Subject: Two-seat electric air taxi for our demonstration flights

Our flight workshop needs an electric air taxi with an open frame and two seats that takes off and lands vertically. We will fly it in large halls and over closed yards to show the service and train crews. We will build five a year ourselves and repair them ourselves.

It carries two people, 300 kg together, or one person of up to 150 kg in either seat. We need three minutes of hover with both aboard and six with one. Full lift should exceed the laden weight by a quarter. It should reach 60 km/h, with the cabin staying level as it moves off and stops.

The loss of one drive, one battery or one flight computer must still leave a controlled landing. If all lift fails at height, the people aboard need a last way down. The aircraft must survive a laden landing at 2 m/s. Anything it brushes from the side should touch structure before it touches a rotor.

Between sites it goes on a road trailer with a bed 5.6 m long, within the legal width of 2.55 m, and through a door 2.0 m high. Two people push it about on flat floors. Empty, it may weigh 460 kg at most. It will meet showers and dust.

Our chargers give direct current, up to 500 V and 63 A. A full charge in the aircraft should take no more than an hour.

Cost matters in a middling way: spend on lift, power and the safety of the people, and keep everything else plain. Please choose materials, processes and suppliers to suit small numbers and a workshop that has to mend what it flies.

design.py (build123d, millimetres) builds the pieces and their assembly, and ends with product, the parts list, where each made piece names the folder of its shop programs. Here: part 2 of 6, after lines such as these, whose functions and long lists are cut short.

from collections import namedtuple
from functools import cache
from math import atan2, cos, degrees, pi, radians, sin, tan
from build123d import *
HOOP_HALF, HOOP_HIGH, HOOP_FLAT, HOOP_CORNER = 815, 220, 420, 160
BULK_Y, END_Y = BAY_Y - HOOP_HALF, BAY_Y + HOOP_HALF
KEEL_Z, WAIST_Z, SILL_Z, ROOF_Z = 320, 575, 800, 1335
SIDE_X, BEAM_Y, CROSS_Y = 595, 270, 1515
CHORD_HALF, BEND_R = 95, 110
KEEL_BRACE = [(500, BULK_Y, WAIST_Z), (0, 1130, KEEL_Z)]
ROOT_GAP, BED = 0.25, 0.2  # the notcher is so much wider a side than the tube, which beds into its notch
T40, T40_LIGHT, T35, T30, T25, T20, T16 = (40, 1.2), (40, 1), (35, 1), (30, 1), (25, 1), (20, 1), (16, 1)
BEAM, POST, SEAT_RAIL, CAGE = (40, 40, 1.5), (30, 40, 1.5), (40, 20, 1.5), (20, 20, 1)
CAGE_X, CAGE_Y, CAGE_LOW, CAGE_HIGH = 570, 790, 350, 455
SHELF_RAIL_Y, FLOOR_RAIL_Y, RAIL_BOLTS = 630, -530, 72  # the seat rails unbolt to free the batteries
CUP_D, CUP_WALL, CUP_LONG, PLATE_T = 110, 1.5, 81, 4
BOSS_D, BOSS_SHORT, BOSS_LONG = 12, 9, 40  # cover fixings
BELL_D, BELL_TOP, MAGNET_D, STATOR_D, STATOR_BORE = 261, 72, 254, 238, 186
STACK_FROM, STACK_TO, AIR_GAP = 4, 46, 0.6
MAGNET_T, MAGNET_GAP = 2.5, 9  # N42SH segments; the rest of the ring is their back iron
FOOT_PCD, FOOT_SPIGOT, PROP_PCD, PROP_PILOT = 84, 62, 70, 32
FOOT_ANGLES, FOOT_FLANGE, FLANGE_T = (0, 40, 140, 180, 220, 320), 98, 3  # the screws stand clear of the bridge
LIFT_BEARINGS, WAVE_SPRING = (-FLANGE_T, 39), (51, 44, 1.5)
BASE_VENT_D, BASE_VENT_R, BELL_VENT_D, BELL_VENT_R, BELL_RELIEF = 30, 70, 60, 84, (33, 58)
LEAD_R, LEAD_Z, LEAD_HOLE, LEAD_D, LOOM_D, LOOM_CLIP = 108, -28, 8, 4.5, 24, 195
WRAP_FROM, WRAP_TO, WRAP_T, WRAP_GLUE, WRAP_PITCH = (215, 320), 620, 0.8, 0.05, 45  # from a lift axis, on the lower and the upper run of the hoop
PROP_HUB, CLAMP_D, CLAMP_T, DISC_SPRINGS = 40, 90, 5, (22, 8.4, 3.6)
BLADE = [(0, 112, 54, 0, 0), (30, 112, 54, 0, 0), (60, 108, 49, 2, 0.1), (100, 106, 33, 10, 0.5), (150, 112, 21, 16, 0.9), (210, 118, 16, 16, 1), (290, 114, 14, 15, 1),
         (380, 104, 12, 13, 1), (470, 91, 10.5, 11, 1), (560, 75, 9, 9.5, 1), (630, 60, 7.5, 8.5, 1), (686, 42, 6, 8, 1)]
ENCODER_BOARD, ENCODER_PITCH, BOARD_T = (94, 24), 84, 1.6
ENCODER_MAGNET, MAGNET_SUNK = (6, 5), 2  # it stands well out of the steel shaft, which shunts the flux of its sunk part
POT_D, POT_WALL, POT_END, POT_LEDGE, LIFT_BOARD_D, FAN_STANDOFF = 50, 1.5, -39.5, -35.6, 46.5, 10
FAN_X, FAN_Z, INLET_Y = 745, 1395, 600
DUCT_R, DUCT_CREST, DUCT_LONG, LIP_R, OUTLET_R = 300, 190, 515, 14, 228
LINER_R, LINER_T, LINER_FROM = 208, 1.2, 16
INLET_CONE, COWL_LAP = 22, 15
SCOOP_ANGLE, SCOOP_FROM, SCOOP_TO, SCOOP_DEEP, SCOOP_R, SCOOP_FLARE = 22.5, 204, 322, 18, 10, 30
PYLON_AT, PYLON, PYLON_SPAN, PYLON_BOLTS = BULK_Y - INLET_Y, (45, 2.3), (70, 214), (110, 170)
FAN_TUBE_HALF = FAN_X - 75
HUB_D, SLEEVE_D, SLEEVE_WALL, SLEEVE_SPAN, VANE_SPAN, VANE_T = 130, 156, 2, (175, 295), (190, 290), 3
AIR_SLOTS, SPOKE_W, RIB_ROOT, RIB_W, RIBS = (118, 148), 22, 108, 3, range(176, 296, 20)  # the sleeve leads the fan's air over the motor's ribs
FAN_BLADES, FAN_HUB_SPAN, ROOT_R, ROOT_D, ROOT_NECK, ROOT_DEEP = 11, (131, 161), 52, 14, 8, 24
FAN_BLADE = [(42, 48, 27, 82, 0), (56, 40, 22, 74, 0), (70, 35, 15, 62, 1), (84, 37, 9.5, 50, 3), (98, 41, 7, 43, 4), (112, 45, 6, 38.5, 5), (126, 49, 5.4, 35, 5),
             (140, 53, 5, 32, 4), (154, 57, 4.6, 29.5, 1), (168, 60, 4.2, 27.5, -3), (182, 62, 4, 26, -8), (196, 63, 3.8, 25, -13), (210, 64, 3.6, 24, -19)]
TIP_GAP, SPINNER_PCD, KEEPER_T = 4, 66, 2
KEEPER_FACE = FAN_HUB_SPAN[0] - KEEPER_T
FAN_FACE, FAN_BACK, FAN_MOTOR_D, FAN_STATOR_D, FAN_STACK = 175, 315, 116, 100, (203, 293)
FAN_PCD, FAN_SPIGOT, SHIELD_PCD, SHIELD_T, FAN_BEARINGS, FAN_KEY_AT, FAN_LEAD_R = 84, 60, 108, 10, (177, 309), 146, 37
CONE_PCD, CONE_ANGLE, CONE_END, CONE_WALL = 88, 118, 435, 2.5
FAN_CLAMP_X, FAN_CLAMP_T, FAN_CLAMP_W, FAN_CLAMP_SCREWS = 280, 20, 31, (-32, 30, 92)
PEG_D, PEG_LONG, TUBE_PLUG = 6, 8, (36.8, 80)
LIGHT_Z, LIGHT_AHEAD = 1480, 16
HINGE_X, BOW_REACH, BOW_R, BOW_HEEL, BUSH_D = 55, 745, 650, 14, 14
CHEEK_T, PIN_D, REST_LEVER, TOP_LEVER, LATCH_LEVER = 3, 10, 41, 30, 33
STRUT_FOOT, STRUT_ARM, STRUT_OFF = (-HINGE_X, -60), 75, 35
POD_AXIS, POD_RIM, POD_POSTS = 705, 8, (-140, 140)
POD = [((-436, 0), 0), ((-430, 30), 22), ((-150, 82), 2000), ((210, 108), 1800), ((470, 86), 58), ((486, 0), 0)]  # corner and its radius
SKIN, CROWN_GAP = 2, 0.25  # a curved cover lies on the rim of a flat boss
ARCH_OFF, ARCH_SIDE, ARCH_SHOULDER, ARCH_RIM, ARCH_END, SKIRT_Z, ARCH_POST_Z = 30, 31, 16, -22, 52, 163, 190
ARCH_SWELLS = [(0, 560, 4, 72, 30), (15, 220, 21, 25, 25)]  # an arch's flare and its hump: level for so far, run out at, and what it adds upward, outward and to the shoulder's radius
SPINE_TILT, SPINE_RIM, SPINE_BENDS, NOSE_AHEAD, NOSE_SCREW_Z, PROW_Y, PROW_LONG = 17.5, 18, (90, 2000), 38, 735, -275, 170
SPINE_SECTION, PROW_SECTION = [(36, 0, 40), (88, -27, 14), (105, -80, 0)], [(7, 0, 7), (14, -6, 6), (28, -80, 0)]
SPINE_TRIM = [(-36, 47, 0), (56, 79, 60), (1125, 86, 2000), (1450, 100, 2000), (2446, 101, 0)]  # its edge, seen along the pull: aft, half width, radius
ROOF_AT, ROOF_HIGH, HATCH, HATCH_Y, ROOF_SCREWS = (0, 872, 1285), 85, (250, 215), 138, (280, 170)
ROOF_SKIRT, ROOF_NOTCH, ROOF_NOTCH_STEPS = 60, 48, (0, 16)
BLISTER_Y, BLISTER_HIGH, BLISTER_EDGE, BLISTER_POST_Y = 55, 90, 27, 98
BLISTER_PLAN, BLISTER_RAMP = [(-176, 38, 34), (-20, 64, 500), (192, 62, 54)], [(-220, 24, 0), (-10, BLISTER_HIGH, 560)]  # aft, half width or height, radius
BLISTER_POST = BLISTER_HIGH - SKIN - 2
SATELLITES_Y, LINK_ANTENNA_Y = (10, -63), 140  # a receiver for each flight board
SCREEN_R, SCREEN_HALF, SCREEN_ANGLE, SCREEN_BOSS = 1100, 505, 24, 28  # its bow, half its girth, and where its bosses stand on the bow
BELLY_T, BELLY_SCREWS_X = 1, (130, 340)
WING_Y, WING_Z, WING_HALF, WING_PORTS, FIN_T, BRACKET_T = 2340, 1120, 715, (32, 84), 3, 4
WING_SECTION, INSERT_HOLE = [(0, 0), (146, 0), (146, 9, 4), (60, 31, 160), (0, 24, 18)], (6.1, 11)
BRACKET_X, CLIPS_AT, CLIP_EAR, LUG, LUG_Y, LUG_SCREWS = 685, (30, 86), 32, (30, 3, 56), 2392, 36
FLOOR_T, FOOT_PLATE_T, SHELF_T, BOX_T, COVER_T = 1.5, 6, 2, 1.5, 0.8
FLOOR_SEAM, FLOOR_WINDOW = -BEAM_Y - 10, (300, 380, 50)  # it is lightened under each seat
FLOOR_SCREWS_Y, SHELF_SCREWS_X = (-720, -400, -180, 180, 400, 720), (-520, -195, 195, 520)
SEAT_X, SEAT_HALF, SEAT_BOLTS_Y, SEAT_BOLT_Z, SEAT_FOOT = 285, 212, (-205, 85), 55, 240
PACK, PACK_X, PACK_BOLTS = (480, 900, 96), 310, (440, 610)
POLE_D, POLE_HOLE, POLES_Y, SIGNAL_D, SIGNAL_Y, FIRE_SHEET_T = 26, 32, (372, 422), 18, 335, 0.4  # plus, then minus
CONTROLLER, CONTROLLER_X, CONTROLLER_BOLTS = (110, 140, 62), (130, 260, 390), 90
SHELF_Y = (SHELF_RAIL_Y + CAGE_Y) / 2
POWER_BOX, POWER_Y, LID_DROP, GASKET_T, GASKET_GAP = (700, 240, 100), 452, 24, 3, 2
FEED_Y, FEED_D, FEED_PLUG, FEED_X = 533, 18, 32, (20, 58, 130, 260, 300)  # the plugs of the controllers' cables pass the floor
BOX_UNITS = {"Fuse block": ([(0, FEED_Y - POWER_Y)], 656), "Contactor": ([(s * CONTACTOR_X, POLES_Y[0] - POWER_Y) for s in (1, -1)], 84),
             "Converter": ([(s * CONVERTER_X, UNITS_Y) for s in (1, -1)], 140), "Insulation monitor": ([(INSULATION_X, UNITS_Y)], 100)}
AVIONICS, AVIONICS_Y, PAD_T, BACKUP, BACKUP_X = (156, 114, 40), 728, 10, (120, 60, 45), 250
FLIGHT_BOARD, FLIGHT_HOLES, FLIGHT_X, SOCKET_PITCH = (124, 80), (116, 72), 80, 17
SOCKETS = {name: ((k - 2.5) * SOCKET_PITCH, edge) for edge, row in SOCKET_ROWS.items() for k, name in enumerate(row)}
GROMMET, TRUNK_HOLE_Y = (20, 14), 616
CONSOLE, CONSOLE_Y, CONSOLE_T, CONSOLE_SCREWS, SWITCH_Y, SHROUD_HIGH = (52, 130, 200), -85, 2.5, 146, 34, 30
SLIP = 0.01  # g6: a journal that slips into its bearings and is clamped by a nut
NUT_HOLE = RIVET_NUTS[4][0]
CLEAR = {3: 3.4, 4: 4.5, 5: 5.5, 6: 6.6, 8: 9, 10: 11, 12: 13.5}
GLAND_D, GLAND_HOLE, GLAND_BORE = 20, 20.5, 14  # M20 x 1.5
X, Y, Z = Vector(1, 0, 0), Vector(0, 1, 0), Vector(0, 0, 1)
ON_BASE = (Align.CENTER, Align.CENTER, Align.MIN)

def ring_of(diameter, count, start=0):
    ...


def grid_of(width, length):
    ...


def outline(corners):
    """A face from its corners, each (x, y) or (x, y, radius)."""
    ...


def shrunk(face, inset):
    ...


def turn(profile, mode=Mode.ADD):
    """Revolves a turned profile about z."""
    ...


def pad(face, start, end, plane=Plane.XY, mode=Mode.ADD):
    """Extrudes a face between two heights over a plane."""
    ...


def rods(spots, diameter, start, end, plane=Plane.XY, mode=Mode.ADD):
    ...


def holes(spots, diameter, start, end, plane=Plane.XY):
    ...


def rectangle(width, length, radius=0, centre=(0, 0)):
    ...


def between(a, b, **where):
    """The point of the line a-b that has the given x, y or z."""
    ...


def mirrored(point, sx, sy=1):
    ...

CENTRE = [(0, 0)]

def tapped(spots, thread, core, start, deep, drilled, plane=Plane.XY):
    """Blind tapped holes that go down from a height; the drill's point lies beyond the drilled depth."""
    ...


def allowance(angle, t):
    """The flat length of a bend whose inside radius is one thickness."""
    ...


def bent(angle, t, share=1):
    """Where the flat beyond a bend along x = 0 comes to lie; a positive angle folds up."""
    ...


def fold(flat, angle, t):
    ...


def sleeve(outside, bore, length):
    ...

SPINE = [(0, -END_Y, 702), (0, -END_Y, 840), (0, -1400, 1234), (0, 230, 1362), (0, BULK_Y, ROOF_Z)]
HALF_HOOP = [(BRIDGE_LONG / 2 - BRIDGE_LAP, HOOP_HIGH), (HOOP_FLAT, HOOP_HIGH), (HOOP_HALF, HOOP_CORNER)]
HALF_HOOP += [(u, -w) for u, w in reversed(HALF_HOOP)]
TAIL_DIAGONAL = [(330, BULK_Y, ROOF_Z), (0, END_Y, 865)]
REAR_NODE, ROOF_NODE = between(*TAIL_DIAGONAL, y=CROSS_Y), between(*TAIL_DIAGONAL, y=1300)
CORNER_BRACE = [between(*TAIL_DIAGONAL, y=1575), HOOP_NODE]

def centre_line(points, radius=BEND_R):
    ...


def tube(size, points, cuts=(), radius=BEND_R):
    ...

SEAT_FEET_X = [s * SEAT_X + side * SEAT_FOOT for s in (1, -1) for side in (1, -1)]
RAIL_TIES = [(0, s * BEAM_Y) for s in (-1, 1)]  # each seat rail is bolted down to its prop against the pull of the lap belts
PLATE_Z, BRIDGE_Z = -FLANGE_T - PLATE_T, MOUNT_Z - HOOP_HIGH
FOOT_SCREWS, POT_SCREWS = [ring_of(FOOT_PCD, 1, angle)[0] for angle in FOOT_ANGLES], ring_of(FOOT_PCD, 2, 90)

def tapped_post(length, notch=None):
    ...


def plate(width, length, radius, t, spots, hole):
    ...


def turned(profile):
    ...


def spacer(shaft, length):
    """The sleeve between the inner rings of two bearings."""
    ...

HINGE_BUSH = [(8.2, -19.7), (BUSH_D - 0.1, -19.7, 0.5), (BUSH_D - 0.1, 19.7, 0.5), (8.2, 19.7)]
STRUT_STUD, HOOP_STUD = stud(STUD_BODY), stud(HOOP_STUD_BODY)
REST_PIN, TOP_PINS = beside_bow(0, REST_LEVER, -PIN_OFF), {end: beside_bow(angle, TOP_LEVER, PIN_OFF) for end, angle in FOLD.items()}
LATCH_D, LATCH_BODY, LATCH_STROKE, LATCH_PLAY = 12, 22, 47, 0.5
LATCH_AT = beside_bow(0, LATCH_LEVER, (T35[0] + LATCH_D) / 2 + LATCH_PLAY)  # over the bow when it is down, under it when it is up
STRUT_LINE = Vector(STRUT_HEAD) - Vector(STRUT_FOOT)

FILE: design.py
def make_hinge_cheek():
    with BuildPart() as part:
        pad(outline([(-58, -12, 3), (-8, -12, 20), (34, -33, 8), (50, -33, 8), (45, 31, 10), (-26, 48, 14), (-37, 20, 8), (-58, 20, 3)]), 0, CHEEK_T)
        holes(CENTRE, 8.3, 0, CHEEK_T)
        holes([LATCH_AT], LATCH_D + 0.6, 0, CHEEK_T)
        holes([REST_PIN, *TOP_PINS.values()], PIN_D + 0.2, 0, CHEEK_T)
        holes([STRUT_FOOT], 10.2, 0, CHEEK_T)
    return part.part


def make_stop_pin():
    return sleeve(PIN_D, 0, T40[0] + 2 * CHEEK_T)


def make_hinge_bush():
    return turned(HINGE_BUSH)


def make_strut_stud():
    return turned(STRUT_STUD)


def make_hoop_stud():
    return turned(HOOP_STUD)


def pod_post_notch(along):
    plane = pod_post(along)[0]
    way = plane.to_local_coords(plane.origin + X)
    return way * -15 - Z * BED, way, T35[0] + 2 * ROOT_GAP, 30


def make_short_pod_post():
    return tapped_post(pod_post(POD_POSTS[0])[1], pod_post_notch(POD_POSTS[0]))


def make_long_pod_post():
    return tapped_post(pod_post(POD_POSTS[1])[1], pod_post_notch(POD_POSTS[1]))


def make_strut_barrel():
    with BuildPart() as part:
        Cylinder(7, 6)
        rods(CENTRE, 5, 5, 12, Plane.YZ)
        rods(CENTRE, 12, 12, 88, Plane.YZ)
        holes(CENTRE, 6.1, 40, 88, Plane.YZ)
        holes(CENTRE, 6.2, -3, 3)
    return part.part


def make_strut_rod():
    with BuildPart() as part:
        rods([(STRUT_LINE.length, 0)], 14, -3, 3)
        rods(CENTRE, 5.9, 45, STRUT_LINE.length - 5, Plane.YZ)
        holes([(STRUT_LINE.length, 0)], 6.2, -3, 3)
    return part.part


def make_latch_body():
    """A captive bolt through both cheeks locks the guard down or up"""
    return turned([(LATCH_D + 0.1, 0), (20, 0), (20, LATCH_BODY, 1), (LATCH_D + 0.1, LATCH_BODY)])


def make_latch_bolt():
    tip = 1 - CHEEK_T - LATCH_STROKE
    return turned([(0, tip), (LATCH_D, tip, 1), (LATCH_D, LATCH_BODY), (14, LATCH_BODY), (14, LATCH_BODY + 6), (22, LATCH_BODY + 10), (22, LATCH_BODY + 16, 2), (0, LATCH_BODY + 16)])


# ---------------------------------------------------------------- covers

def arch_section(run, inset):
    """The arch's section so far from its middle: x away from the hoop's axis, y outward."""
    over, out, shoulder = ARCH_OFF - inset, ARCH_SIDE - inset, ARCH_SHOULDER - inset
    for level, end, *adds in ARCH_SWELLS:
        share = cos(pi / 2 * min(max(run - level, 0) / (end - level), 1)) ** 2
        over, out, shoulder = (size + share * more for size, more in zip((over, out, shoulder), adds))
    draft = tan(radians(3))
    return outline([(-85, -45), (over + 45 * draft, -45), (over - out * draft, out, shoulder), (-72, out)])


def arch_body(inset):
    """The arch as a solid: x along the hoop, y up, z outward. With the skin's inset it is the forming tool."""
    half = [(HOOP_HALF, 20), (HOOP_HALF, HOOP_CORNER), (HOOP_FLAT, HOOP_HIGH)]
    with BuildLine() as line:
        FilletPolyline(half + [(-x, y) for x, y in reversed(half)], radius=[BEND_R, 2000, 2000, BEND_R])
    path, sections = line.wire(), []
    for share in (k / 48 for k in range(49)):
        spot, away = path @ share, (path % share).cross(Z)
        away *= 1 if away.dot(spot) > 0 else -1
        sections.append(Plane(spot, away, away.cross(Z)) * arch_section(abs(share - 0.5) * path.length, inset))
    with BuildPart() as part:
        loft(sections)
    return part.part


ARCH_WINDOW = [(HOOP_HALF - 30, 0), (HOOP_HALF - 30, HOOP_CORNER - 30, 90), (HOOP_FLAT, HOOP_HIGH - 36, 1200), (225, HOOP_HIGH - 36, 250), (115, SKIRT_Z, 200)]
ARCH_WINDOW += [(-c[0], *c[1:]) for c in reversed(ARCH_WINDOW)]
ARCH_SCREWS = [(s * u, w) for s in (-1, 1) for u, w in (tuple(between((*HALF_HOOP[1], 0), (*HALF_HOOP[2], 0), x=WRAP_TO + 20))[:2], (HOOP_HALF, ARCH_END + 16))]
SKIRT_OUT = ARCH_SIDE + sum(swell[3] for swell in ARCH_SWELLS)
ARCH_POST = SKIRT_OUT - SKIN - CROWN_GAP - CUP_D / 2  # from the motor's cup to the skirt


def make_arch():
    outer, inner = arch_body(0), arch_body(SKIN)
    with BuildPart() as part:
        add(outer)
        pad(rectangle(2000, 400, centre=(0, ARCH_END + 200)), ARCH_RIM, 200, mode=Mode.INTERSECT)
        add(inner, mode=Mode.SUBTRACT)
        pad(outline(ARCH_WINDOW), -50, 200, mode=Mode.SUBTRACT)
        holes([*ARCH_SCREWS, (0, ARCH_POST_Z)], CLEAR[5], 20, 200)
    return part.part


# The spine cover lies as it is formed: x aft, z along the pull
SPINE_PLANE = Plane((0, -END_Y, 600), x_dir=(0, cos(radians(SPINE_TILT)), sin(radians(SPINE_TILT))), z_dir=(0, -sin(radians(SPINE_TILT)), cos(radians(SPINE_TILT))))


def over_spine(straight, y, height):
    """A plane that lies so high over the axis of one of the spine's straights."""
    a, b = Vector(SPINE[straight]), Vector(SPINE[straight + 1])
    up = X.cross(b - a).normalized()
    return Plane(between(a, b, y=y) + up * height, x_dir=X, z_dir=up)


SPINE_BOSSES = [(1, -2280, BOSS_SHORT), (1, -1800, BOSS_SHORT), (2, -760, BOSS_LONG), (2, -300, BOSS_LONG)]
SPINE_SCREWS = [over_spine(straight, y, T40[0] / 2 + boss + SKIN) for straight, y, boss in SPINE_BOSSES]
NOSE_SCREW, NOSE_BOSS = Plane((0, -END_Y - NOSE_AHEAD, NOSE_SCREW_Z), x_dir=X, z_dir=-Y), NOSE_AHEAD - SKIN - T40[0] / 2


@cache
def spine_crown():
    """The cover's ridge line, from under the nose to where the prow begins."""
    slope, roof = (Axis(p.origin, p.y_dir) for p in SPINE_SCREWS[1:3])
    nose, prow = (between(line.position, line.position + line.direction, y=y) for line, y in ((slope, -END_Y - NOSE_AHEAD), (roof, PROW_Y)))
    corners = [SPINE_PLANE.to_local_coords(c) for c in (Vector(0, nose.Y, 560), nose, slope.intersect(roof), prow)]
    with BuildLine(Plane.XZ) as line:
        FilletPolyline([(c.X, c.Z) for c in corners], radius=SPINE_BENDS)
    return line.wire()


def spine_section(half, inset):
    """A flat ridge, two flanks and two skirts."""
    return shrunk(outline(half + [(-x, y, r) for x, y, r in reversed(half)]), inset)


def spine_body(inset):
    path = spine_crown()
    start, end = (Plane(path @ t, x_dir=Y, z_dir=path % t) for t in (0, 1))
    full, tip = spine_section(SPINE_SECTION, inset), spine_section(PROW_SECTION, inset)
    with BuildPart() as part:
        sweep(start * full, path)
        loft([end * full, end.offset(PROW_LONG) * tip], ruled=True)
    return part.part


def both_edges(half):
    return outline([(x, -y, r) for x, y, r in half] + half[::-1])


def spine_holes():
    return [Plane(SPINE_PLANE.location.inverse() * screw.location) for screw in (NOSE_SCREW, *SPINE_SCREWS)]


def make_spine_cover():
    """One skin from the flared nose to the blunt prow before the blister."""
    outer, inner = spine_body(0), spine_body(SKIN)
    with BuildPart() as part:
        add(outer)
        pad(both_edges(SPINE_TRIM), SPINE_RIM, 600, mode=Mode.INTERSECT)
        add(inner, mode=Mode.SUBTRACT)
        add(max(part.solids(), key=lambda solid: solid.bounding_box().max.Z), mode=Mode.REPLACE)
        for plane in spine_holes():
            holes(CENTRE, CLEAR[5], -5, 5, plane)
    return part.part


def pod_section(inset):
    half = [(*corner, radius) for corner, radius in POD]
    with BuildSketch() as sketch:
        add(outline(half + [(x, -y, r) for x, y, r in half[-2:0:-1]]))
        if inset:
            offset(amount=-inset)
        split(bisect_by=Plane.XZ, keep=Keep.BOTTOM)
    return sketch.face()


def pod_body(inset):
    """x toward the blunt end, z outward from the axis of the teardrop."""
    with BuildPart() as part:
        revolve(pod_section(inset), Axis.X, 180)
    return part.part


@cache
def pod_post(along):
    """Where a post leaves the bow's axis, the way that it points and its length to the pod's inside, in the pod's coordinates."""
    foot = Vector(along, BOW_REACH - POD_AXIS)
    tip = min((e.closest_points(foot)[0] for e in pod_section(SKIN).edges() if e.center().Y > 1), key=lambda p: (p - foot).length)
    return Plane((foot.X, 0, foot.Y), x_dir=Y, z_dir=((tip - foot).X, 0, (tip - foot).Y)), round((tip - foot).length - CROWN_GAP, 1)


def make_pod():
    outer, inner, posts = pod_body(0), pod_body(SKIN), [pod_post(along) for along in POD_POSTS]
    with BuildPart() as part:
        add(outer)
        split(bisect_by=Plane.XY.offset(POD_RIM))
        add(inner, mode=Mode.SUBTRACT)
        for plane, length in posts:
            holes(CENTRE, CLEAR[5], length - 3, length + 6, plane)
    return part.part


def roof_body(inset):
    half = [(462, -130), (462, 79, 75), (120, 462, 100)]
    plan = outline(half + [(-c[0], *c[1:]) for c in reversed(half)])
    with BuildPart() as part:
        extrude(Plane.XY.offset(-ROOF_SKIRT - 15) * shrunk(plan, inset), 15 + ROOF_SKIRT + ROOF_HIGH - inset, taper=10)
        fillet(part.edges().group_by(Axis.Z)[-1].filter_by(lambda e: e.center().Y > -90), 38 - inset)
    return part.part


def roof_hatch():
    return rectangle(HATCH[0] + 6, HATCH[1] + 6, 58, (0, HATCH_Y))


def roof_notches():
    """Where the tail diagonals pass the skirt, chain-drilled down to its edge; z points aft along them."""
    a, b = (between(*TAIL_DIAGONAL, y=y) - Vector(ROOF_AT) for y in (BULK_Y, ROOF_NODE.Y - 50))
    return [Plane(mirrored(b, s) - Z * drop, z_dir=mirrored(b - a, s)) for s in (1, -1) for drop in ROOF_NOTCH_STEPS]


def make_roof_cover():
    outer, inner = roof_body(0), roof_body(SKIN)
    with BuildPart() as part:
        add(outer)
        pad(rectangle(1000, 500, centre=(0, 250)), -ROOF_SKIRT, 200, mode=Mode.INTERSECT)
        add(inner, mode=Mode.SUBTRACT)
        for plane in roof_notches():
            holes(CENTRE, ROOF_NOTCH, -150, 0, plane)
        pad(roof_hatch(), 0, 200, mode=Mode.SUBTRACT)
        holes([(x, HATCH_Y + y) for x, y in grid_of(*ROOF_SCREWS)], CLEAR[5], 0, 200)
    return part.part


def blister_body(inset):
    """A wedge that rises from its tip to an upright back: x aft."""
    plan, side = both_edges(BLISTER_PLAN), outline([(-220, -30), *BLISTER_RAMP, (220, BLISTER_HIGH), (220, -30)])
    with BuildPart() as part:
        extrude(Plane.XY.offset(-12) * shrunk(plan, inset), BLISTER_HIGH + 20, dir=Z, taper=4)
        pad(shrunk(side, inset), -100, 100, Plane.XZ, Mode.INTERSECT)
        fillet(part.edges().filter_by(lambda e: e.bounding_box().min.Z > 0), BLISTER_EDGE - inset)
    return part.part


def make_antenna_blister():
    outer, inner = blister_body(0), blister_body(SKIN)
    with BuildPart() as part:
        add(outer)
        split(bisect_by=Plane.XY.offset(2))
        add(inner, mode=Mode.SUBTRACT)
        holes([(BLISTER_POST_Y, 0)], CLEAR[5], 0, 120)
        holes([(LINK_ANTENNA_Y, 0)], 21, 0, 120)
    return part.part


def make_blister_post():
    return tapped_post(BLISTER_POST)


SCREEN_ROWS = (0, SILL_Z - WAIST_Z)


def screen_flat():
    half = [(SCREEN_HALF - 30, -12, 10), (SCREEN_HALF, 60, 120), (SCREEN_HALF, 420, 210)]
    return outline([*half, (0, 500, 1800), *((-x, y, r) for x, y, r in reversed(half))])


def on_screen(angle, up=0):
    """The screen's inside, so far round its bow."""
    return Rot(0, angle, 0) * Pos(0, up, SCREEN_R)


def make_screen():
    """Bent hot about y, which stands upright; z is forward."""
    middle = SCREEN_R + SKIN / 2
    rim = [Edge.make_spline([Vector(SCREEN_R * sin(p.X / middle), p.Y) for p in edge.positions([k / 8 for k in range(9)])]) for edge in screen_flat().edges()]
    bow = Face.extrude(Edge.make_circle(SCREEN_R, Plane.XZ.offset(50), 50, 130), Y * 600)
    inside = (bow & Solid.extrude(Face(Wire(rim)), Z * 2 * SCREEN_R)).face()
    with BuildPart() as part:
        thicken(inside, SKIN, normal_override=Z)
        for side in (-1, 1):
            holes([(0, up) for up in SCREEN_ROWS], CLEAR[5], -1, SKIN + 1, Plane(on_screen(side * SCREEN_ANGLE)))
    return part.part


BELLY_SLOPE, BELLY_OFF = degrees(atan2(WAIST_Z - KEEL_Z, KEEL_BRACE[0][0])), T25[0] / 2 + BOSS_SHORT
# The underside of the belly panel's right half, which lies along that keel brace
BELLY = (Pos(0, -BULK_Y, KEEL_Z + (BELLY_OFF + 2 * BELLY_T) / cos(radians(BELLY_SLOPE))) * Rot(0, BELLY_SLOPE, 0)
         * Pos(allowance(2 * BELLY_SLOPE, BELLY_T) / 2, 0, -2 * BELLY_T))
BELLY_BOSSES = [Pos(mirrored(between(*KEEL_BRACE, x=x), s, -1)) * Rot(0, -s * BELLY_SLOPE, 0) * Pos(0, 0, T25[0] / 2) for s in (1, -1) for x in BELLY_SCREWS_X]


def belly_flat():
    half = [(440, 34, 10), (440, -112, 30), (30, -385, 25)]
    spots = [(BELLY.inverse() * boss).position for boss in BELLY_BOSSES[2:]]
    with BuildSketch() as sketch:
        add(outline(half + [(-x, y, r) for x, y, r in reversed(half)]))
        with Locations([(s * p.X, p.Y) for s in (-1, 1) for p in spots]):
            Circle(CLEAR[5] / 2, mode=Mode.SUBTRACT)
    return sketch.face()


def make_belly_panel():
    """A V over the keel closes the foot well from below."""
    return fold(belly_flat(), 2 * BELLY_SLOPE, BELLY_T)


# ---------------------------------------------------------------- duct

def cowl_body(inset):
    """The inlet cowl as a solid, with the floor of the inlet that is trimmed away."""
    throat = LINER_R - 0.1 - SKIN + inset
    foot = DUCT_R - inset / cos(radians(INLET_CONE))
    flank = lambda z: foot - (DUCT_CREST - z) * tan(radians(INLET_CONE))
    with BuildPart() as part:
        revolve(Plane.XZ * outline([(0, 40 + inset), (throat - 0.6, 40 + inset, 6 + inset), (throat + 0.3, inset, LIP_R - 4 - inset), (flank(inset), inset, LIP_R - 4 - inset),
                                    (flank(DUCT_CREST + 20), DUCT_CREST + 20), (0, DUCT_CREST + 20)]), Axis.Z)
    return part.part


COWL_TRIM = 2 * (LINER_R - SKIN) - 3


def make_inlet_cowl():
    outer, inner = cowl_body(0), cowl_body(SKIN)
    with BuildPart() as part:
        add(outer)
        split(bisect_by=Plane.XY.offset(DUCT_CREST), keep=Keep.BOTTOM)
        add(inner, mode=Mode.SUBTRACT)
        holes(CENTRE, COWL_TRIM, 0, 60)
    return part.part


COWL_SEAT, LAP_R = LINER_R + LINER_T + 0.1, DUCT_R - SKIN / cos(radians(INLET_CONE)) - 0.22


def cowl_radius(z):
    """The rear cowl, whose front edge laps under the inlet cowl."""
    if z < DUCT_CREST:
        return LAP_R - (DUCT_CREST - z) * tan(radians(INLET_CONE))
    return LAP_R - (LAP_R - OUTLET_R) * (z - DUCT_CREST) / (DUCT_LONG - DUCT_CREST)


def scoop(grow):
    """A sunk scoop that widens and deepens toward its back wall; the sides are flared to leave the forming tool"""
    front, back = Vector(cowl_radius(SCOOP_FROM) - 1, 0, SCOOP_FROM), Vector(cowl_radius(SCOOP_TO) - SCOOP_DEEP, 0, SCOOP_TO)
    floor, length = Plane(front, x_dir=back - front, z_dir=Y.cross(back - front)), (back - front).length
    plan = offset(outline([(-2, -20), (length + 30, -35), (length + 30, 35), (-2, 20)]), grow * tan(radians(45 - SCOOP_FLARE / 2)), kind=Kind.INTERSECTION)
    wall = back + X.rotate(Axis.Y, -SCOOP_FLARE) * 100
    side = offset(outline([(back.X, 0), (back.X - 1, back.Z, SCOOP_R + 4), (wall.X, wall.Z), (wall.X, 0)]), grow)
    with BuildPart() as part:
        extrude(floor.offset(-grow) * plan, 40, taper=-SCOOP_FLARE)
        fillet(part.edges().group_by(Axis(front, floor.z_dir))[0].sort_by(SortBy.LENGTH)[-2:], SCOOP_R + grow)
        pad(side, -80, 80, Plane.XZ, Mode.INTERSECT)
    return [part.part.rotate(Axis.Z, s * SCOOP_ANGLE) for s in (-1, 1)]


def quarter_body(inset):
    """The rear cowl about the x axis, as a solid that runs on past the quarter's edges."""
    scoops, start, draft = scoop(inset), DUCT_CREST - 2 * COWL_LAP, tan(radians(5))
    with BuildSketch() as section:
        add(outline([(100, start - 18), (cowl_radius(start), start), (LAP_R, DUCT_CREST, 3), (OUTLET_R, DUCT_LONG - (OUTLET_R - COWL_SEAT) * draft, LIP_R), (100, DUCT_LONG + (COWL_SEAT - 100) * draft)]))
        if inset:
            offset(amount=-inset)
    with BuildPart() as part:
        revolve(Rot(0, 0, -75) * (Plane.XZ * section.face()), Axis.Z, 150)
        split(bisect_by=Plane.YZ.offset(130))
        add(scoops, mode=Mode.SUBTRACT)
    return part.part


def cowl_quarter(pylon):
    outer, inner = quarter_body(0), quarter_body(SKIN)
    with BuildPart() as part:
        add(outer)
        pad(Rot(0, 0, -45) * rectangle(400, 400, centre=(200.3, 200.3)), DUCT_CREST - COWL_LAP, DUCT_LONG + 20, mode=Mode.INTERSECT)
        add(inner, mode=Mode.SUBTRACT)
        holes(CENTRE, 2 * COWL_SEAT, 0, DUCT_LONG + 20)
        if pylon:
            holes([(0, PYLON_AT)], T40[0] + 2, 230, 320, Plane.YZ)
    return part.part


def make_cowl_quarter():
    return cowl_quarter(False)


def make_pylon_cowl_quarter():
    return cowl_quarter(True)


# ---------------------------------------------------------------- tail

def make_fin():
    with BuildPart() as part:
        pad(outline([(-52, 58, 8), (-38, 10, 30), (-3, -16, 40), (58, -28, 30), (88, -108, 22), (150, -112, 28), (198, 92, 12)]), 0, FIN_T)
        holes([(x, 11) for x in WING_PORTS], CLEAR[4], 0, FIN_T)
    return part.part


def make_wing():
    diameter, deep = INSERT_HOLE
    with BuildPart() as part:
        pad(outline(WING_SECTION), -WING_HALF, WING_HALF)
        holes(wing_holes(), diameter, -deep, 0, Plane.XZ)
        for start in (-WING_HALF, WING_HALF - deep):
            holes([(x, 11) for x in WING_PORTS], diameter, start, start + deep)
    return part.part


BRACE_WAY = (CORNER_BRACE[1] - CORNER_BRACE[0]).normalized()
BRACE_PLAN = Vector(BRACE_WAY.X, BRACE_WAY.Y).normalized()
BRACKET_BEND = BRACE_PLAN.get_angle(Y)
BRACKET_PLANE = Plane(between(*CORNER_BRACE, x=BRACKET_X), x_dir=BRACE_PLAN, z_dir=BRACE_PLAN.cross(Z)).offset(-BRACKET_T / 2)
CLIP_PLANES = [Plane(between(*CORNER_BRACE, x=BRACKET_X) - BRACE_WAY * s, x_dir=BRACE_WAY, z_dir=BRACKET_PLANE.z_dir) for s in CLIPS_AT]


def bracket_head():
    """The inboard face of the bracket's upper part, in the coordinates of its flat."""
    return Plane(BRACKET_PLANE.location * bent(-BRACKET_BEND, BRACKET_T))


def lug_bolts():
    return [Vector(bracket_head().origin.X, LUG_Y + s * LUG_SCREWS / 2, WING_Z - 18) for s in (-1, 1)]


def wing_holes():
    return [(p.Y - WING_Y, s * (p.X - 18)) for s in (-1, 1) for p in lug_bolts()]


def wing_bracket_flat():
    with BuildSketch() as sketch:
        add(outline([(-90, 42, 6), (-90, 62, 8), (96, 140, 20), (112, 194, 6), (172, 194, 6), (160, 128, 30), (22, 24, 25), (-18, 24, 20)]))
        add(outline([(-52, 62, 2), (-12, 52, 8), (22, 42, 8), (92, 122, 2)]), mode=Mode.SUBTRACT)
        add(outline([(72, 78, 2), (142, 130, 4), (118, 130, 4)]), mode=Mode.SUBTRACT)
        add(outline([(111, 142, 4), (150, 142, 4), (155, 170, 4), (119, 170, 4)]), mode=Mode.SUBTRACT)
        spots = [BRACKET_PLANE.to_local_coords(p.from_local_coords((0, CLIP_EAR))) for p in CLIP_PLANES] + [bracket_head().to_local_coords(p) for p in lug_bolts()]
        with Locations([(p.X, p.Y) for p in spots]):
            Circle(CLEAR[6] / 2, mode=Mode.SUBTRACT)
    return sketch.face()


def make_wing_bracket_left():
    return fold(wing_bracket_flat(), -BRACKET_BEND, BRACKET_T)


def make_wing_bracket_right():
    return fold(wing_bracket_flat(), BRACKET_BEND, BRACKET_T)


def make_wing_lug():
    leg, wall, length = LUG
    with BuildPart() as part:
        pad(outline([(0, 0), (leg, 0), (leg, wall), (wall, wall), (wall, leg), (0, leg)]), -length / 2, length / 2)
        holes([(18, s * LUG_SCREWS / 2) for s in (-1, 1)], CLEAR[4], -wall, 0, Plane.XZ)
        holes([(18, s * LUG_SCREWS / 2) for s in (-1, 1)], CLEAR[6], 0, wall, Plane.YZ)
    return part.part


def make_wing_clip():
    """A band round the brace, whose ears take the bracket between them."""
    with BuildPart() as part:
        rods(CENTRE, T30[0] + 1.6, -10, 10, Plane.YZ)
        pad(rectangle(20, 30, 4, (0, CLIP_EAR - 6)), -BRACKET_T / 2 - 0.8, BRACKET_T / 2 + 0.8)
        holes(CENTRE, T30[0], -10, 10, Plane.YZ)
        pad(rectangle(30, 60, centre=(0, 30)), -BRACKET_T / 2, BRACKET_T / 2, mode=Mode.SUBTRACT)
        holes([(0, CLIP_EAR)], CLEAR[6], -5, 5)
    return part.part


# ---------------------------------------------------------------- lift unit

BASE_FLOOR, BASE_TOP, BELL_INSIDE = 12, 52, 54
RELIEF_DEEP = 0.5  # the bell runs close over the floating bearing and shields it from rain
# The 6205s are 2RS with C3 clearance. The one at the foot is pressed in (P7, tight in hot aluminium too) and takes the thrust both ways; the other floats (H6) on a wave spring
LIFT_SEAT, FLOATING_SEAT, SPRING_SEAT = 51.96, 52.01, LIFT_BEARINGS[1] - WAVE_SPRING[2]
MOTOR_BASE = [(LIFT_SEAT, 0, 0.5), (STATOR_BORE + 8, 0, 0.5), (STATOR_BORE + 8, STACK_FROM), (STATOR_BORE - 0.08, STACK_FROM),
              (STATOR_BORE - 0.08, STACK_TO, 1), (FOOT_SPIGOT, STACK_TO), (FOOT_SPIGOT, BASE_TOP, 0.5), (FLOATING_SEAT, BASE_TOP, 0.5), (FLOATING_SEAT, SPRING_SEAT), (46, SPRING_SEAT),
              (46, 12), (LIFT_SEAT, 12)]
POT_BORE = POT_D - 2 * POT_WALL
ENCODER_HOUSING = [(0, POT_END), (POT_D, POT_END, 0.5), (POT_D, PLATE_Z), (FOOT_SPIGOT, PLATE_Z, 0.5), (FOOT_SPIGOT, -FLANGE_T), (FOOT_FLANGE, -FLANGE_T), (FOOT_FLANGE, 0),
                   (52.04, 0, 0.5), (52.04, -FLANGE_T), (POT_BORE, -FLANGE_T), (POT_BORE, POT_LEDGE), (40, POT_LEDGE), (40, POT_END + POT_WALL), (0, POT_END + POT_WALL)]
BASE_POCKET = (FOOT_SPIGOT + 2, STATOR_BORE - 8)
MOTOR_BELL = [(MAGNET_D + 0.08, STACK_FROM - 1, 1), (BELL_D, STACK_FROM - 1, 0.5), (BELL_D, 60, 2), (CLAMP_D, 60), (CLAMP_D, BELL_TOP, 0.5), (26, BELL_TOP, 0.5), (26, BELL_INSIDE),
              (MAGNET_D - 6, BELL_INSIDE), (MAGNET_D - 6, STACK_TO), (MAGNET_D + 0.08, STACK_TO)]
SHAFT_SPACER, LIFT_SHAFT_END = spacer(25, LIFT_BEARINGS[1] - LIFT_BEARINGS[0] - 15), -29
LIFT_SHAFT = [(0, LIFT_SHAFT_END + MAGNET_SUNK), (6.1, LIFT_SHAFT_END + MAGNET_SUNK), (6.1, LIFT_SHAFT_END), (16, LIFT_SHAFT_END, 1.5), (16, -6), (13, -6), (13, -2), (25 - SLIP, -2, 0.5), (25 - SLIP, BELL_INSIDE + 0.5),
              (26.05, BELL_INSIDE + 2), (26.05, BELL_TOP), (PROP_PILOT, BELL_TOP), (PROP_PILOT, BELL_TOP + 10, 1), (0, BELL_TOP + 10)]


def groove(diameters, start, end):
    turn([(diameters[0], start), (diameters[1], start), (diameters[1], end), (diameters[0], end)], Mode.SUBTRACT)


def make_motor_base():
    with BuildPart() as part:
        turn(MOTOR_BASE)
        groove(BASE_POCKET, BASE_FLOOR, BASE_TOP)
        holes(ring_of(2 * BASE_VENT_R, 12, 15), BASE_VENT_D, 0, BASE_FLOOR)
        holes(FOOT_SCREWS, 8, 0, BASE_FLOOR)
        holes(POT_SCREWS, 4, 0, BASE_FLOOR)
    return part.part


def make_encoder_housing():
    """A closed pot, set on the motor's foot with flange sealant. It pilots on the fixed bearing, holds that in, and keeps rain from it and from the encoder"""
    with BuildPart() as part:
        turn(ENCODER_HOUSING)
        holes(FOOT_SCREWS, CLEAR[8], -FLANGE_T, 0)
        holes(POT_SCREWS, CLEAR[4], -FLANGE_T, 0)
        holes([(0, LEAD_Z)], LEAD_HOLE, 0, POT_D, Plane.XZ)
    return part.part


def make_motor_bell():
    with BuildPart() as part:
        turn(MOTOR_BELL)
        groove(BELL_RELIEF, BELL_INSIDE, BELL_INSIDE + RELIEF_DEEP)
        holes(ring_of(2 * BELL_VENT_R, 6, 30), BELL_VENT_D, BELL_INSIDE, BELL_TOP)
        holes(ring_of(PROP_PCD, 6), 8, BELL_INSIDE, BELL_TOP)
    return part.part


def make_lift_shaft():
    return turned(LIFT_SHAFT)


def make_shaft_spacer():
    return turned(SHAFT_SPACER)


def make_lift_stator():
    with BuildPart() as part:
        turn([(STATOR_BORE, STACK_FROM, 0.5), (STATOR_D, STACK_FROM), (STATOR_D, STACK_TO), (STATOR_BORE, STACK_TO)])
        with BuildSketch(Plane.XY.offset(STACK_FROM - 5)):
            with PolarLocations(LEAD_R, 24):
                Rectangle(16, 20)
        extrude(amount=STACK_TO - STACK_FROM + 10)
        pad(rectangle(16, 10, centre=(0, -LEAD_R)), LEAD_Z, STACK_FROM)
        pad(rectangle(34, 16, 3, (0, -LEAD_R)), LEAD_Z - 13, LEAD_Z + 13)
    return part.part


def make_magnet_ring():
    inside = STATOR_D + 2 * AIR_GAP
    with BuildPart() as part:
        turn([(inside, STACK_FROM), (MAGNET_D, STACK_FROM), (MAGNET_D, STACK_TO, 0.5), (inside, STACK_TO)])
        with BuildSketch(Plane.XY.offset(STACK_FROM)):
            with PolarLocations(inside / 2, 28):
                Rectangle(2 * MAGNET_T, MAGNET_GAP)
        extrude(amount=STACK_TO - STACK_FROM, mode=Mode.SUBTRACT)
    return part.part


def aerofoil(chord, thick, pitch, share=1):
    """Points round a cambered section at its pitch angle; with share 0 it is the hub's rounded block."""
    square, points = 0.08 * (1 - share), []
    for a in (2 * pi * k / 20 for k in range(20)):
        along = chord / 2 * (cos(a) - square * cos(3 * a))
        up = thick / 2 * (sin(a) + square * sin(3 * a)) * (1 + 0.4 * share * cos(a)) + 0.03 * share * chord * (sin(a) ** 2 - 0.5)
        points.append(Vector(along, up).rotate(Axis.Z, pitch))
    return points


def blade_section(radius, points, hand=1):
    ring = [Vector(radius, hand * p.X, p.Y) for p in points]
    ways = [(ring[(k + 1) % len(ring)] - ring[k - 1]) / 2 for k in range(len(ring))]
    return Face(Wire([Edge.make_spline(ring + ring[:1], tangents=ways + ways[:1], parameters=list(range(len(ring) + 1)), scale=False)]))


def blade_body(hand):
    with BuildPart() as part:
        loft([blade_section(radius, aerofoil(*section), hand) for radius, *section in BLADE])
    return part.part


def propeller(hand):
    blade = blade_body(hand)
    with BuildPart() as part:
        add([blade, blade.rotate(Axis.Z, 180)])
        Box(2000, 200, PROP_HUB, mode=Mode.INTERSECT)
        holes(CENTRE, PROP_PILOT + 0.3, -PROP_HUB, PROP_HUB)
        holes(ring_of(PROP_PCD, 6), 8.5, -PROP_HUB, PROP_HUB)
    return part.part


def make_anticlockwise_propeller():
    return propeller(1)


def make_clockwise_propeller():
    return propeller(-1)


def make_propeller_plate():
    with BuildPart() as part:
        Cylinder(CLAMP_D / 2 + 2, CLAMP_T, align=ON_BASE)
        Hole(PROP_PILOT / 2)
        holes(ring_of(PROP_PCD, 6), 8.5, 0, CLAMP_T)
    return part.part

def make_propeller_springs():
    """Two disc springs, rim to rim, keep a bolt tight while the wooden hub swells and shrinks"""
    outside, bore, high = DISC_SPRINGS
    return turned([(bore, 0), (bore + 3, 0), (outside, 0.2), (outside, high - 0.2), (bore + 3, high), (bore, high)])


LOOM_OFF = LEAD_Z - BRIDGE_Z


def hoop_run(along):
    """A point of the hoop's axis on the cabin's side of a motor, in the motor's coordinates."""
    return Vector(0, -along, BRIDGE_Z + max(0, along - HOOP_FLAT) * (HOOP_HIGH - HOOP_CORNER) / (HOOP_HALF - HOOP_FLAT))


def wrap_section(thick):
    """Round the hoop's tube and the loom that lies on it."""
    with BuildSketch() as sketch:
        for grow, mode in ((thick, Mode.ADD), (WRAP_GLUE, Mode.SUBTRACT)):
            with Locations((0, (LOOM_OFF + LOOM_D / 2 - T40[0] / 2) / 2)):
                SlotOverall(LOOM_OFF + (LOOM_D + T40[0]) / 2 + 2 * grow, T40[0] + 2 * grow, rotation=90, mode=mode)
    return sketch.face()


def loom_wrap(start):
    """Its spiral laps are drawn as rings"""
    path = centre_line([hoop_run(along) for along in (start, HOOP_FLAT, WRAP_TO)])
    with BuildPart() as part:
        sweep(Plane(path @ 0, X, -Y) * wrap_section(WRAP_T), path)
        for along in range(WRAP_TO - 4, start + 12, -WRAP_PITCH):
            pad(wrap_section(2 * WRAP_T), -12, 0, Plane(hoop_run(along), X, hoop_run(along) - hoop_run(along - 12)))
    return part.part


def make_lower_loom_wrap():
    return loom_wrap(WRAP_FROM[0])


def make_upper_loom_wrap():
    return loom_wrap(WRAP_FROM[1])


def make_loom_clip():
    """One band round the hoop's tube, one round a motor's loom, which it keeps out of the propellers."""
    loom, band, half = LOOM_OFF, 1.3, 6
    loops = [(CENTRE, T40[0]), ([(loom, 0)], LOOM_D)]
    with BuildPart() as part:
        pad(rectangle(loom, 2 * band, centre=(loom / 2, 0)), -half, half)
        for spot, diameter in loops:
            rods(spot, diameter + 2 * band, -half, half)
            holes(spot, diameter, -half, half)
    return part.part


def make_encoder_board():
    return plate(*ENCODER_BOARD, 4, BOARD_T, ring_of(ENCODER_PITCH, 2), 3.2)


def make_lift_encoder_board():
    return sleeve(LIFT_BOARD_D, 0, BOARD_T)


# ---------------------------------------------------------------- cruise fan

def pylon_hole(radius):
    return (radius + 5, 0, PYLON_AT + BED), -X, PYLON[0] + 2 * ROOT_GAP, 20


PYLON_HOLES = [((-30, 0, z), X, CLEAR[6], 60) for z in PYLON_BOLTS]
FAN_TUBE, FAN_TUBE_HOLES = (40, 1.5), [((-30, 0, s * (FAN_X - z)), X, CLEAR[6], 60) for s in (-1, 1) for z in PYLON_BOLTS]
FAN_WALL, SHIELD_BACK = FAN_FACE + 16, FAN_BACK + SHIELD_T
FAN_HOUSING = [(32, FAN_FACE - 4), (FAN_SPIGOT, FAN_FACE - 4, 0.5), (FAN_SPIGOT, FAN_FACE), (FAN_MOTOR_D, FAN_FACE, 1), (FAN_MOTOR_D, FAN_BACK, 0.5), (FAN_STATOR_D + 0.06, FAN_BACK, 0.5),
               (FAN_STATOR_D + 0.06, FAN_STACK[0]), (FAN_STATOR_D - 4, FAN_STACK[0]), (FAN_STATOR_D - 4, FAN_WALL), (42, FAN_WALL, 0.5), (42, FAN_BEARINGS[0]), (32, FAN_BEARINGS[0])]
END_SHIELD = [(42, FAN_BEARINGS[1], 0.5), (FAN_STATOR_D, FAN_BEARINGS[1], 0.5), (FAN_STATOR_D, FAN_BACK), (FAN_MOTOR_D, FAN_BACK), (FAN_MOTOR_D, SHIELD_BACK, 0.5), (32, SHIELD_BACK),
              (32, FAN_BEARINGS[1] + 12.2), (42, FAN_BEARINGS[1] + 12.2)]
FAN_SHAFT_END, FAN_NOSE, FAN_JOURNAL = 330, 110, 20.01  # m5 for a 6004
FAN_SHAFT = [(0, FAN_NOSE), (12, FAN_NOSE, 1.3), (12, FAN_HUB_SPAN[0] - 2), (9.5, FAN_HUB_SPAN[0] - 2), (9.5, FAN_HUB_SPAN[0] + 1), (15.97, FAN_HUB_SPAN[0] + 1, 0.5), (15.97, FAN_HUB_SPAN[1]),
             (FAN_JOURNAL, FAN_HUB_SPAN[1], 0.3), (FAN_JOURNAL, FAN_BEARINGS[0] + 12), (26, FAN_BEARINGS[0] + 12), (26, 196), (29.95, 196, 1), (29.95, FAN_STACK[1]), (34, FAN_STACK[1]), (34, 298), (26, 298),
             (26, FAN_BEARINGS[1]), (FAN_JOURNAL, FAN_BEARINGS[1]), (FAN_JOURNAL, FAN_SHAFT_END, 1), (6.1, FAN_SHAFT_END), (6.1, FAN_SHAFT_END - MAGNET_SUNK), (0, FAN_SHAFT_END - MAGNET_SUNK)]
FAN_HUB = [(16, FAN_HUB_SPAN[0], 0.5), (HUB_D, FAN_HUB_SPAN[0]), (HUB_D, FAN_HUB_SPAN[1], 1), (16, FAN_HUB_SPAN[1], 0.5)]


def make_duct_liner():
    return tube((2 * (LINER_R + LINER_T), LINER_T), [(0, 0, LINER_FROM), (0, 0, DUCT_LONG)], [pylon_hole(LINER_R)])


def make_hub_sleeve():
    return tube((SLEEVE_D, SLEEVE_WALL), [(0, 0, z) for z in SLEEVE_SPAN], [pylon_hole(SLEEVE_D / 2)])


def make_pylon():
    return tube(PYLON, [(0, 0, z) for z in PYLON_SPAN], PYLON_HOLES)


def make_fan_tube():
    return tube(FAN_TUBE, [(0, 0, s * FAN_TUBE_HALF) for s in (-1, 1)], FAN_TUBE_HOLES)


PLUG_PROFILE = [(0, -TUBE_PLUG[1] / 2), (TUBE_PLUG[0], -TUBE_PLUG[1] / 2, 1), (TUBE_PLUG[0], TUBE_PLUG[1] / 2, 1), (0, TUBE_PLUG[1] / 2)]
PLUG_HOLES = ring_of(PYLON_BOLTS[1] - PYLON_BOLTS[0], 2, 90)


def make_fan_tube_plug():
    """Fills the tube where the pylon's bolts squeeze it."""
    with BuildPart() as part:
        turn(PLUG_PROFILE)
        holes(PLUG_HOLES, CLEAR[6], -20, 20, Plane.YZ)
    return part.part


def make_clamp_peg():
    """Welded on the roll hoop, it keys a fan clamp against turning and sliding."""
    return sleeve(PEG_D, 0, PEG_LONG)


def make_vane():
    with BuildPart() as part:
        pad(outline([(SLEEVE_D / 2, VANE_SPAN[0]), (LINER_R - 0.1, VANE_SPAN[0] + 30), (LINER_R - 0.1, VANE_SPAN[1]), (SLEEVE_D / 2, VANE_SPAN[1])]), 0, VANE_T)
    return part.part


def make_hub_flange():
    with BuildSketch() as slots:
        Circle(AIR_SLOTS[1] / 2)
        Circle(AIR_SLOTS[0] / 2, mode=Mode.SUBTRACT)
        for angle in (0, 90):
            Rectangle(SLEEVE_D, SPOKE_W, rotation=angle, mode=Mode.SUBTRACT)
        fillet(slots.vertices(), 4)
    with BuildPart() as part:
        Cylinder(SLEEVE_D / 2, 4, align=ON_BASE)
        Hole(FAN_SPIGOT / 2 + 0.15)
        holes(ring_of(FAN_PCD, 4), CLEAR[6], 0, 4)
        extrude(slots.sketch, 4, mode=Mode.SUBTRACT)
    return part.part


RIB_GROOVES = [(z + RIB_W, z + RIBS.step) for z in RIBS]


def make_fan_housing():
    with BuildPart() as part:
        turn(FAN_HOUSING)
        for start, end in RIB_GROOVES:
            groove((RIB_ROOT, FAN_MOTOR_D), start, end)
        holes(ring_of(FAN_PCD, 4), 6, FAN_FACE, FAN_WALL)
        tapped(ring_of(SHIELD_PCD, 4, 45), 4, 3.3, FAN_BACK, 12, 15)
    return part.part


def make_end_shield():
    with BuildPart() as part:
        turn(END_SHIELD)
        for spots, diameter in ((ring_of(SHIELD_PCD, 4, 45), CLEAR[4]), (ring_of(2 * FAN_LEAD_R, 2, 90), 18), (ring_of(ENCODER_PITCH, 2), 3), (ring_of(CONE_PCD, 2, CONE_ANGLE), 4)):
            holes(spots, diameter, FAN_BEARINGS[1], SHIELD_BACK)
    return part.part


KEY_PLANE = Plane((0, 0, FAN_KEY_AT), x_dir=Z, z_dir=X)


def make_fan_shaft():
    with BuildPart() as part:
        turn(FAN_SHAFT)
        with BuildSketch(KEY_PLANE.offset(5)):  # for a DIN 6885 key, 5 x 5 x 20
            SlotOverall(20, 5)
        extrude(amount=5, mode=Mode.SUBTRACT)
    return part.part


def make_fan_key():
    with BuildPart() as part:
        with BuildSketch(KEY_PLANE.offset(5)):
            SlotOverall(19.9, 5)
        extrude(amount=5)
    return part.part


def make_fan_stator():
    a, b = FAN_STACK
    with BuildPart() as part:
        turn([(62, a), (66, a), (66, a - 10, 2), (92, a - 10, 2), (92, a), (FAN_STATOR_D, a, 0.5), (FAN_STATOR_D, b), (92, b), (92, b + 10, 2), (66, b + 10, 2), (66, b), (62, b)])
        rods([(0, FAN_LEAD_R + 1)], 14, b + 5, SHIELD_BACK + 15)
    return part.part


def make_fan_rotor():
    return turned([(30, FAN_STACK[0]), (62 - 2 * AIR_GAP, FAN_STACK[0]), (62 - 2 * AIR_GAP, FAN_STACK[1]), (30, FAN_STACK[1], 0.5)])


def blade_socket():
    with BuildSketch() as sketch:
        with Locations((ROOT_R, 0)):
            Circle(ROOT_D / 2)
            Rectangle(HUB_D / 2, ROOT_NECK, align=(Align.MIN, Align.CENTER))
    return sketch.face()


def make_fan_hub():
    with BuildPart() as part:
        turn(FAN_HUB)
        for k in range(FAN_BLADES):
            pad(Rot(0, 0, 360 * k / FAN_BLADES) * blade_socket(), FAN_HUB_SPAN[0], FAN_HUB_SPAN[0] + ROOT_DEEP, mode=Mode.SUBTRACT)
        pad(rectangle(10.3, 5, centre=(5.15, 0)), *FAN_HUB_SPAN, mode=Mode.SUBTRACT)
        tapped(ring_of(SPINNER_PCD, 3), 4, 3.3, -FAN_HUB_SPAN[0], 10, 13, Plane((0, 0, 0), X, -Z))
    return part.part


def blade_plan():
    """Seen along the fan's axis: the bulb, the neck, the shoulders that flare from it outside the hub, and the tip."""
    neck, start = ROOT_NECK / 2 - 0.2, HUB_D / 2 + 4
    with BuildSketch() as sketch:
        add(both_edges([(ROOT_R, neck, 0), (start, neck, 8), (start + 60, 60, 0), (LINER_R, 60, 0)]))
        with Locations((ROOT_R, 0)):
            Circle(ROOT_D / 2 - 0.1)
        fillet(sketch.vertices().filter_by_position(Axis.X, ROOT_R + 1, ROOT_R + ROOT_D / 2), 1.6)
        Circle(LINER_R - TIP_GAP, mode=Mode.INTERSECT)
    return sketch.face()


def blade_side():
    """Seen from the side: the root's back face ramps up to the blade."""
    (front, back), start = FAN_HUB_SPAN, HUB_D / 2 + 4
    return outline([(0, front), (LINER_R, front), (LINER_R, back), (start + 12, back), (start, front + ROOT_DEEP, 10), (0, front + ROOT_DEEP)])


def fan_section(radius, chord, thick, pitch, sweep):
    """An aerofoil with a blunt trailing edge."""
    ring = [Vector(radius, p.X + sweep, p.Y + sum(FAN_HUB_SPAN) / 2) for p in aerofoil(chord, thick, 180 + pitch, 0.5)]
    tail = len(ring) // 2
    skin = ring[tail + 1:] + ring[:tail]
    return Face(Wire([Edge.make_spline(skin, parameters=list(range(len(skin)))), Edge.make_line(skin[-1], skin[0])]))


def fan_aerofoil():
    with BuildPart() as part:
        loft([fan_section(*row) for row in FAN_BLADE])
    return part.part


def make_fan_blade():
    """Milled in one with its root. At 6000 rpm it pulls with 4.5 kN, 25 MPa in its neck."""
    body, plan, side = fan_aerofoil(), blade_plan(), blade_side()
    with BuildPart() as part:
        add(body)
        pad(plan, 0, DUCT_LONG, mode=Mode.INTERSECT)
        pad(side, -80, 80, Plane.XZ, Mode.INTERSECT)
    return part.part


def make_blade_keeper():
    """The shaft's nut clamps it over the blades' roots"""
    with BuildPart() as part:
        Cylinder(HUB_D / 2, KEEPER_T, align=ON_BASE)
        Hole(6.1)
        holes(ring_of(SPINNER_PCD, 3), CLEAR[4], 0, KEEPER_T)
    return part.part


def ogive(radius, base, tip):
    """The half section of an elliptic nose."""
    with BuildSketch(Plane.XZ) as sketch:
        with Locations((0, base)):
            Ellipse(radius, abs(tip - base))
            Rectangle(radius, abs(tip - base), align=(Align.MIN, Align.MIN if tip > base else Align.MAX), mode=Mode.INTERSECT)
    return sketch.sketch


def make_spinner():
    base = KEEPER_FACE
    with BuildPart() as part:
        revolve(ogive(HUB_D / 2, base, 60), Axis.Z)
        revolve(ogive(HUB_D / 2 - 2.5, base - 4, 62.5), Axis.Z, mode=Mode.SUBTRACT)
        holes(CENTRE, 44, base - 5, base)
        holes(ring_of(SPINNER_PCD, 3), CLEAR[4], base - 5, base)
        holes(ring_of(SPINNER_PCD, 3), 8.5, 0, base - 10)
    return part.part


def make_tail_cone():
    """Its skirt is set over the end shield with sealant, which also fills the two screws' ways; a gland in its end grips the loom."""
    inside, outside, floor = FAN_MOTOR_D / 2 + 0.3, FAN_MOTOR_D / 2 + 0.3 + CONE_WALL, CONE_END - CONE_WALL
    with BuildPart() as part:
        revolve(Plane.XZ * outline([(inside, FAN_BACK), (outside, FAN_BACK), (outside, 380, 70), (19, CONE_END), (GLAND_HOLE / 2, CONE_END), (GLAND_HOLE / 2, floor), (18, floor), (inside, 379, 67)]), Axis.Z)
        for angle in (CONE_ANGLE, CONE_ANGLE + 180):
            pad(Rot(0, 0, angle) * rectangle(22, 12, 2, (CONE_PCD / 2 + 5, 0)), SHIELD_BACK, SHIELD_BACK + 4)
        holes(ring_of(CONE_PCD, 2, CONE_ANGLE), CLEAR[4], SHIELD_BACK, SHIELD_BACK + 4)
        holes(ring_of(CONE_PCD, 2, CONE_ANGLE), 8.5, SHIELD_BACK + 10, CONE_END)
    return part.part


def fan_clamp_outline(top):
    with BuildSketch() as sketch:
        add(outline([(0.5, -42), (FAN_CLAMP_W, -42, 4), (FAN_CLAMP_W, top, 4), (0.5, top)]))
        with Locations((0, 0), (0, FAN_Z - ROOF_Z)):
            Circle(T40[0] / 2, mode=Mode.SUBTRACT)
    return sketch.face()


CLAMP_TOPS = (LIGHT_Z - ROOF_Z + 14, 102)


def fan_clamp(top, hole, keyed=False):
    with BuildPart() as part:
        pad(fan_clamp_outline(top), -FAN_CLAMP_T / 2, FAN_CLAMP_T / 2)
        holes([(y, 0) for y in FAN_CLAMP_SCREWS], hole, 0, FAN_CLAMP_W, Plane.YZ)
        holes([(LIGHT_AHEAD, LIGHT_Z - ROOF_Z)], CLEAR[6], -FAN_CLAMP_T, FAN_CLAMP_T)
        if keyed:
            holes(CENTRE, PEG_D + 0.5, 0, FAN_CLAMP_W, Plane.YZ)
    return part.part


def make_front_fan_clamp():
    return fan_clamp(CLAMP_TOPS[0], CLEAR[6])


def make_rear_fan_clamp():
    return fan_clamp(CLAMP_TOPS[1], 6, keyed=True)


# ---------------------------------------------------------------- cabin

FEEDS = [(s * x, FEED_Y) for s in (1, -1) for x in FEED_X]
POLES = [(s * PACK_X, y) for s in (1, -1) for y in POLES_Y]
UNIT_SCREWS = [(x + s * pitch / 2, y) for spots, pitch in BOX_UNITS.values() for x, y in spots for s in (-1, 1)]
BACKUPS = [(s * BACKUP_X, AVIONICS_Y) for s in (1, -1)]
# What is screwed to the floor: the units in the distribution box, the backup batteries and the console
FLOOR_NUTS = ([(x, POWER_Y + y) for x, y in UNIT_SCREWS] + [(x + s * BACKUP[0] / 2, y) for x, y in BACKUPS for s in (-1, 1)]
              + [(0, CONSOLE_Y + s * CONSOLE_SCREWS / 2) for s in (-1, 1)])
FLOOR_GROMMETS = [(s * FLIGHT_X + SOCKETS["Console"][0], TRUNK_HOLE_Y) for s in (1, -1)] + [(0, CONSOLE_Y)]
FLOOR_SCREWS = [(s * CAGE_X, y) for s in (1, -1) for y in FLOOR_SCREWS_Y]
SEAT_FEET = [(x, s * BEAM_Y) for x in SEAT_FEET_X for s in (-1, 1)]
SHELF_SCREWS = [(x, s * (CAGE_Y - SHELF_Y)) for x in SHELF_SCREWS_X for s in (-1, 1)]
PACK_Z, SOCKET_Z = KEEL_Z + BEAM[1] / 2, CAGE_LOW + CAGE[1] / 2 + SHELF_T + 28  # a pack's underside; the controllers' power sockets


def make_floor():
    back = CAGE_Y + CAGE[0] / 2
    with BuildPart() as part:
        pad(rectangle(2 * CAGE_X + 14, back - FLOOR_SEAM, 6, (0, (back + FLOOR_SEAM) / 2)), 0, FLOOR_T)
        holes([spot for spot in FLOOR_SCREWS if spot[1] > FLOOR_SEAM], CLEAR[4], 0, FLOOR_T)
        holes(SEAT_FEET + RAIL_TIES, CLEAR[8], 0, FLOOR_T)
        holes(FEEDS, FEED_PLUG + 2, 0, FLOOR_T)
        holes(POLES, POLE_HOLE + 6, 0, FLOOR_T)
        holes(FLOOR_GROMMETS, GROMMET[0], 0, FLOOR_T)
        holes(FLOOR_NUTS, NUT_HOLE, 0, FLOOR_T)
        for s in (1, -1):
            pad(rectangle(*FLOOR_WINDOW, (s * SEAT_X, 0)), 0, FLOOR_T, mode=Mode.SUBTRACT)
    return part.part


def make_foot_plate():
    """Birch plywood that bears a person who steps in; its two tongues lie on the front seat rail."""
    side, front, back = CAGE_X + 7, -CAGE_Y - CAGE[0] / 2, FLOOR_SEAM - 1
    half = [(side, front, 6), (side, back - 11, 6), (SEAT_X + 200, back - 11, 3), (SEAT_X + 200, back, 3), (SEAT_X - 200, back, 3), (SEAT_X - 200, back - 11, 3)]
    with BuildPart() as part:
        pad(outline(half + [(-x, y, r) for x, y, r in reversed(half)]), 0, FOOT_PLATE_T)
        holes([spot for spot in FLOOR_SCREWS if spot[1] < FLOOR_SEAM], CLEAR[4], 0, FOOT_PLATE_T)
    return part.part


def make_shelf():
    with BuildPart() as part:
        pad(rectangle(1070, CAGE_Y - SHELF_RAIL_Y + CAGE[0], 8), 0, SHELF_T)
        holes(SHELF_SCREWS, CLEAR[4], 0, SHELF_T)
        holes([(s * x, y) for s in (1, -1) for x in CONTROLLER_X for _, y in ring_of(CONTROLLER_BOLTS, 2, 90)], CLEAR[5], 0, SHELF_T)
        holes([(s * x, 0) for s in (1, -1) for x in CONTROLLER_X] + CENTRE, 56, 0, SHELF_T)
    return part.part


def lid_screws(size):
    """Along the box, and up from its underside."""
    return [(s * size[1] * 0.35, size[2] + BOX_T - 15) for s in (-1, 1)]


TRAY_RELIEF, CORNER_GAP = 3 * BOX_T, 0.1
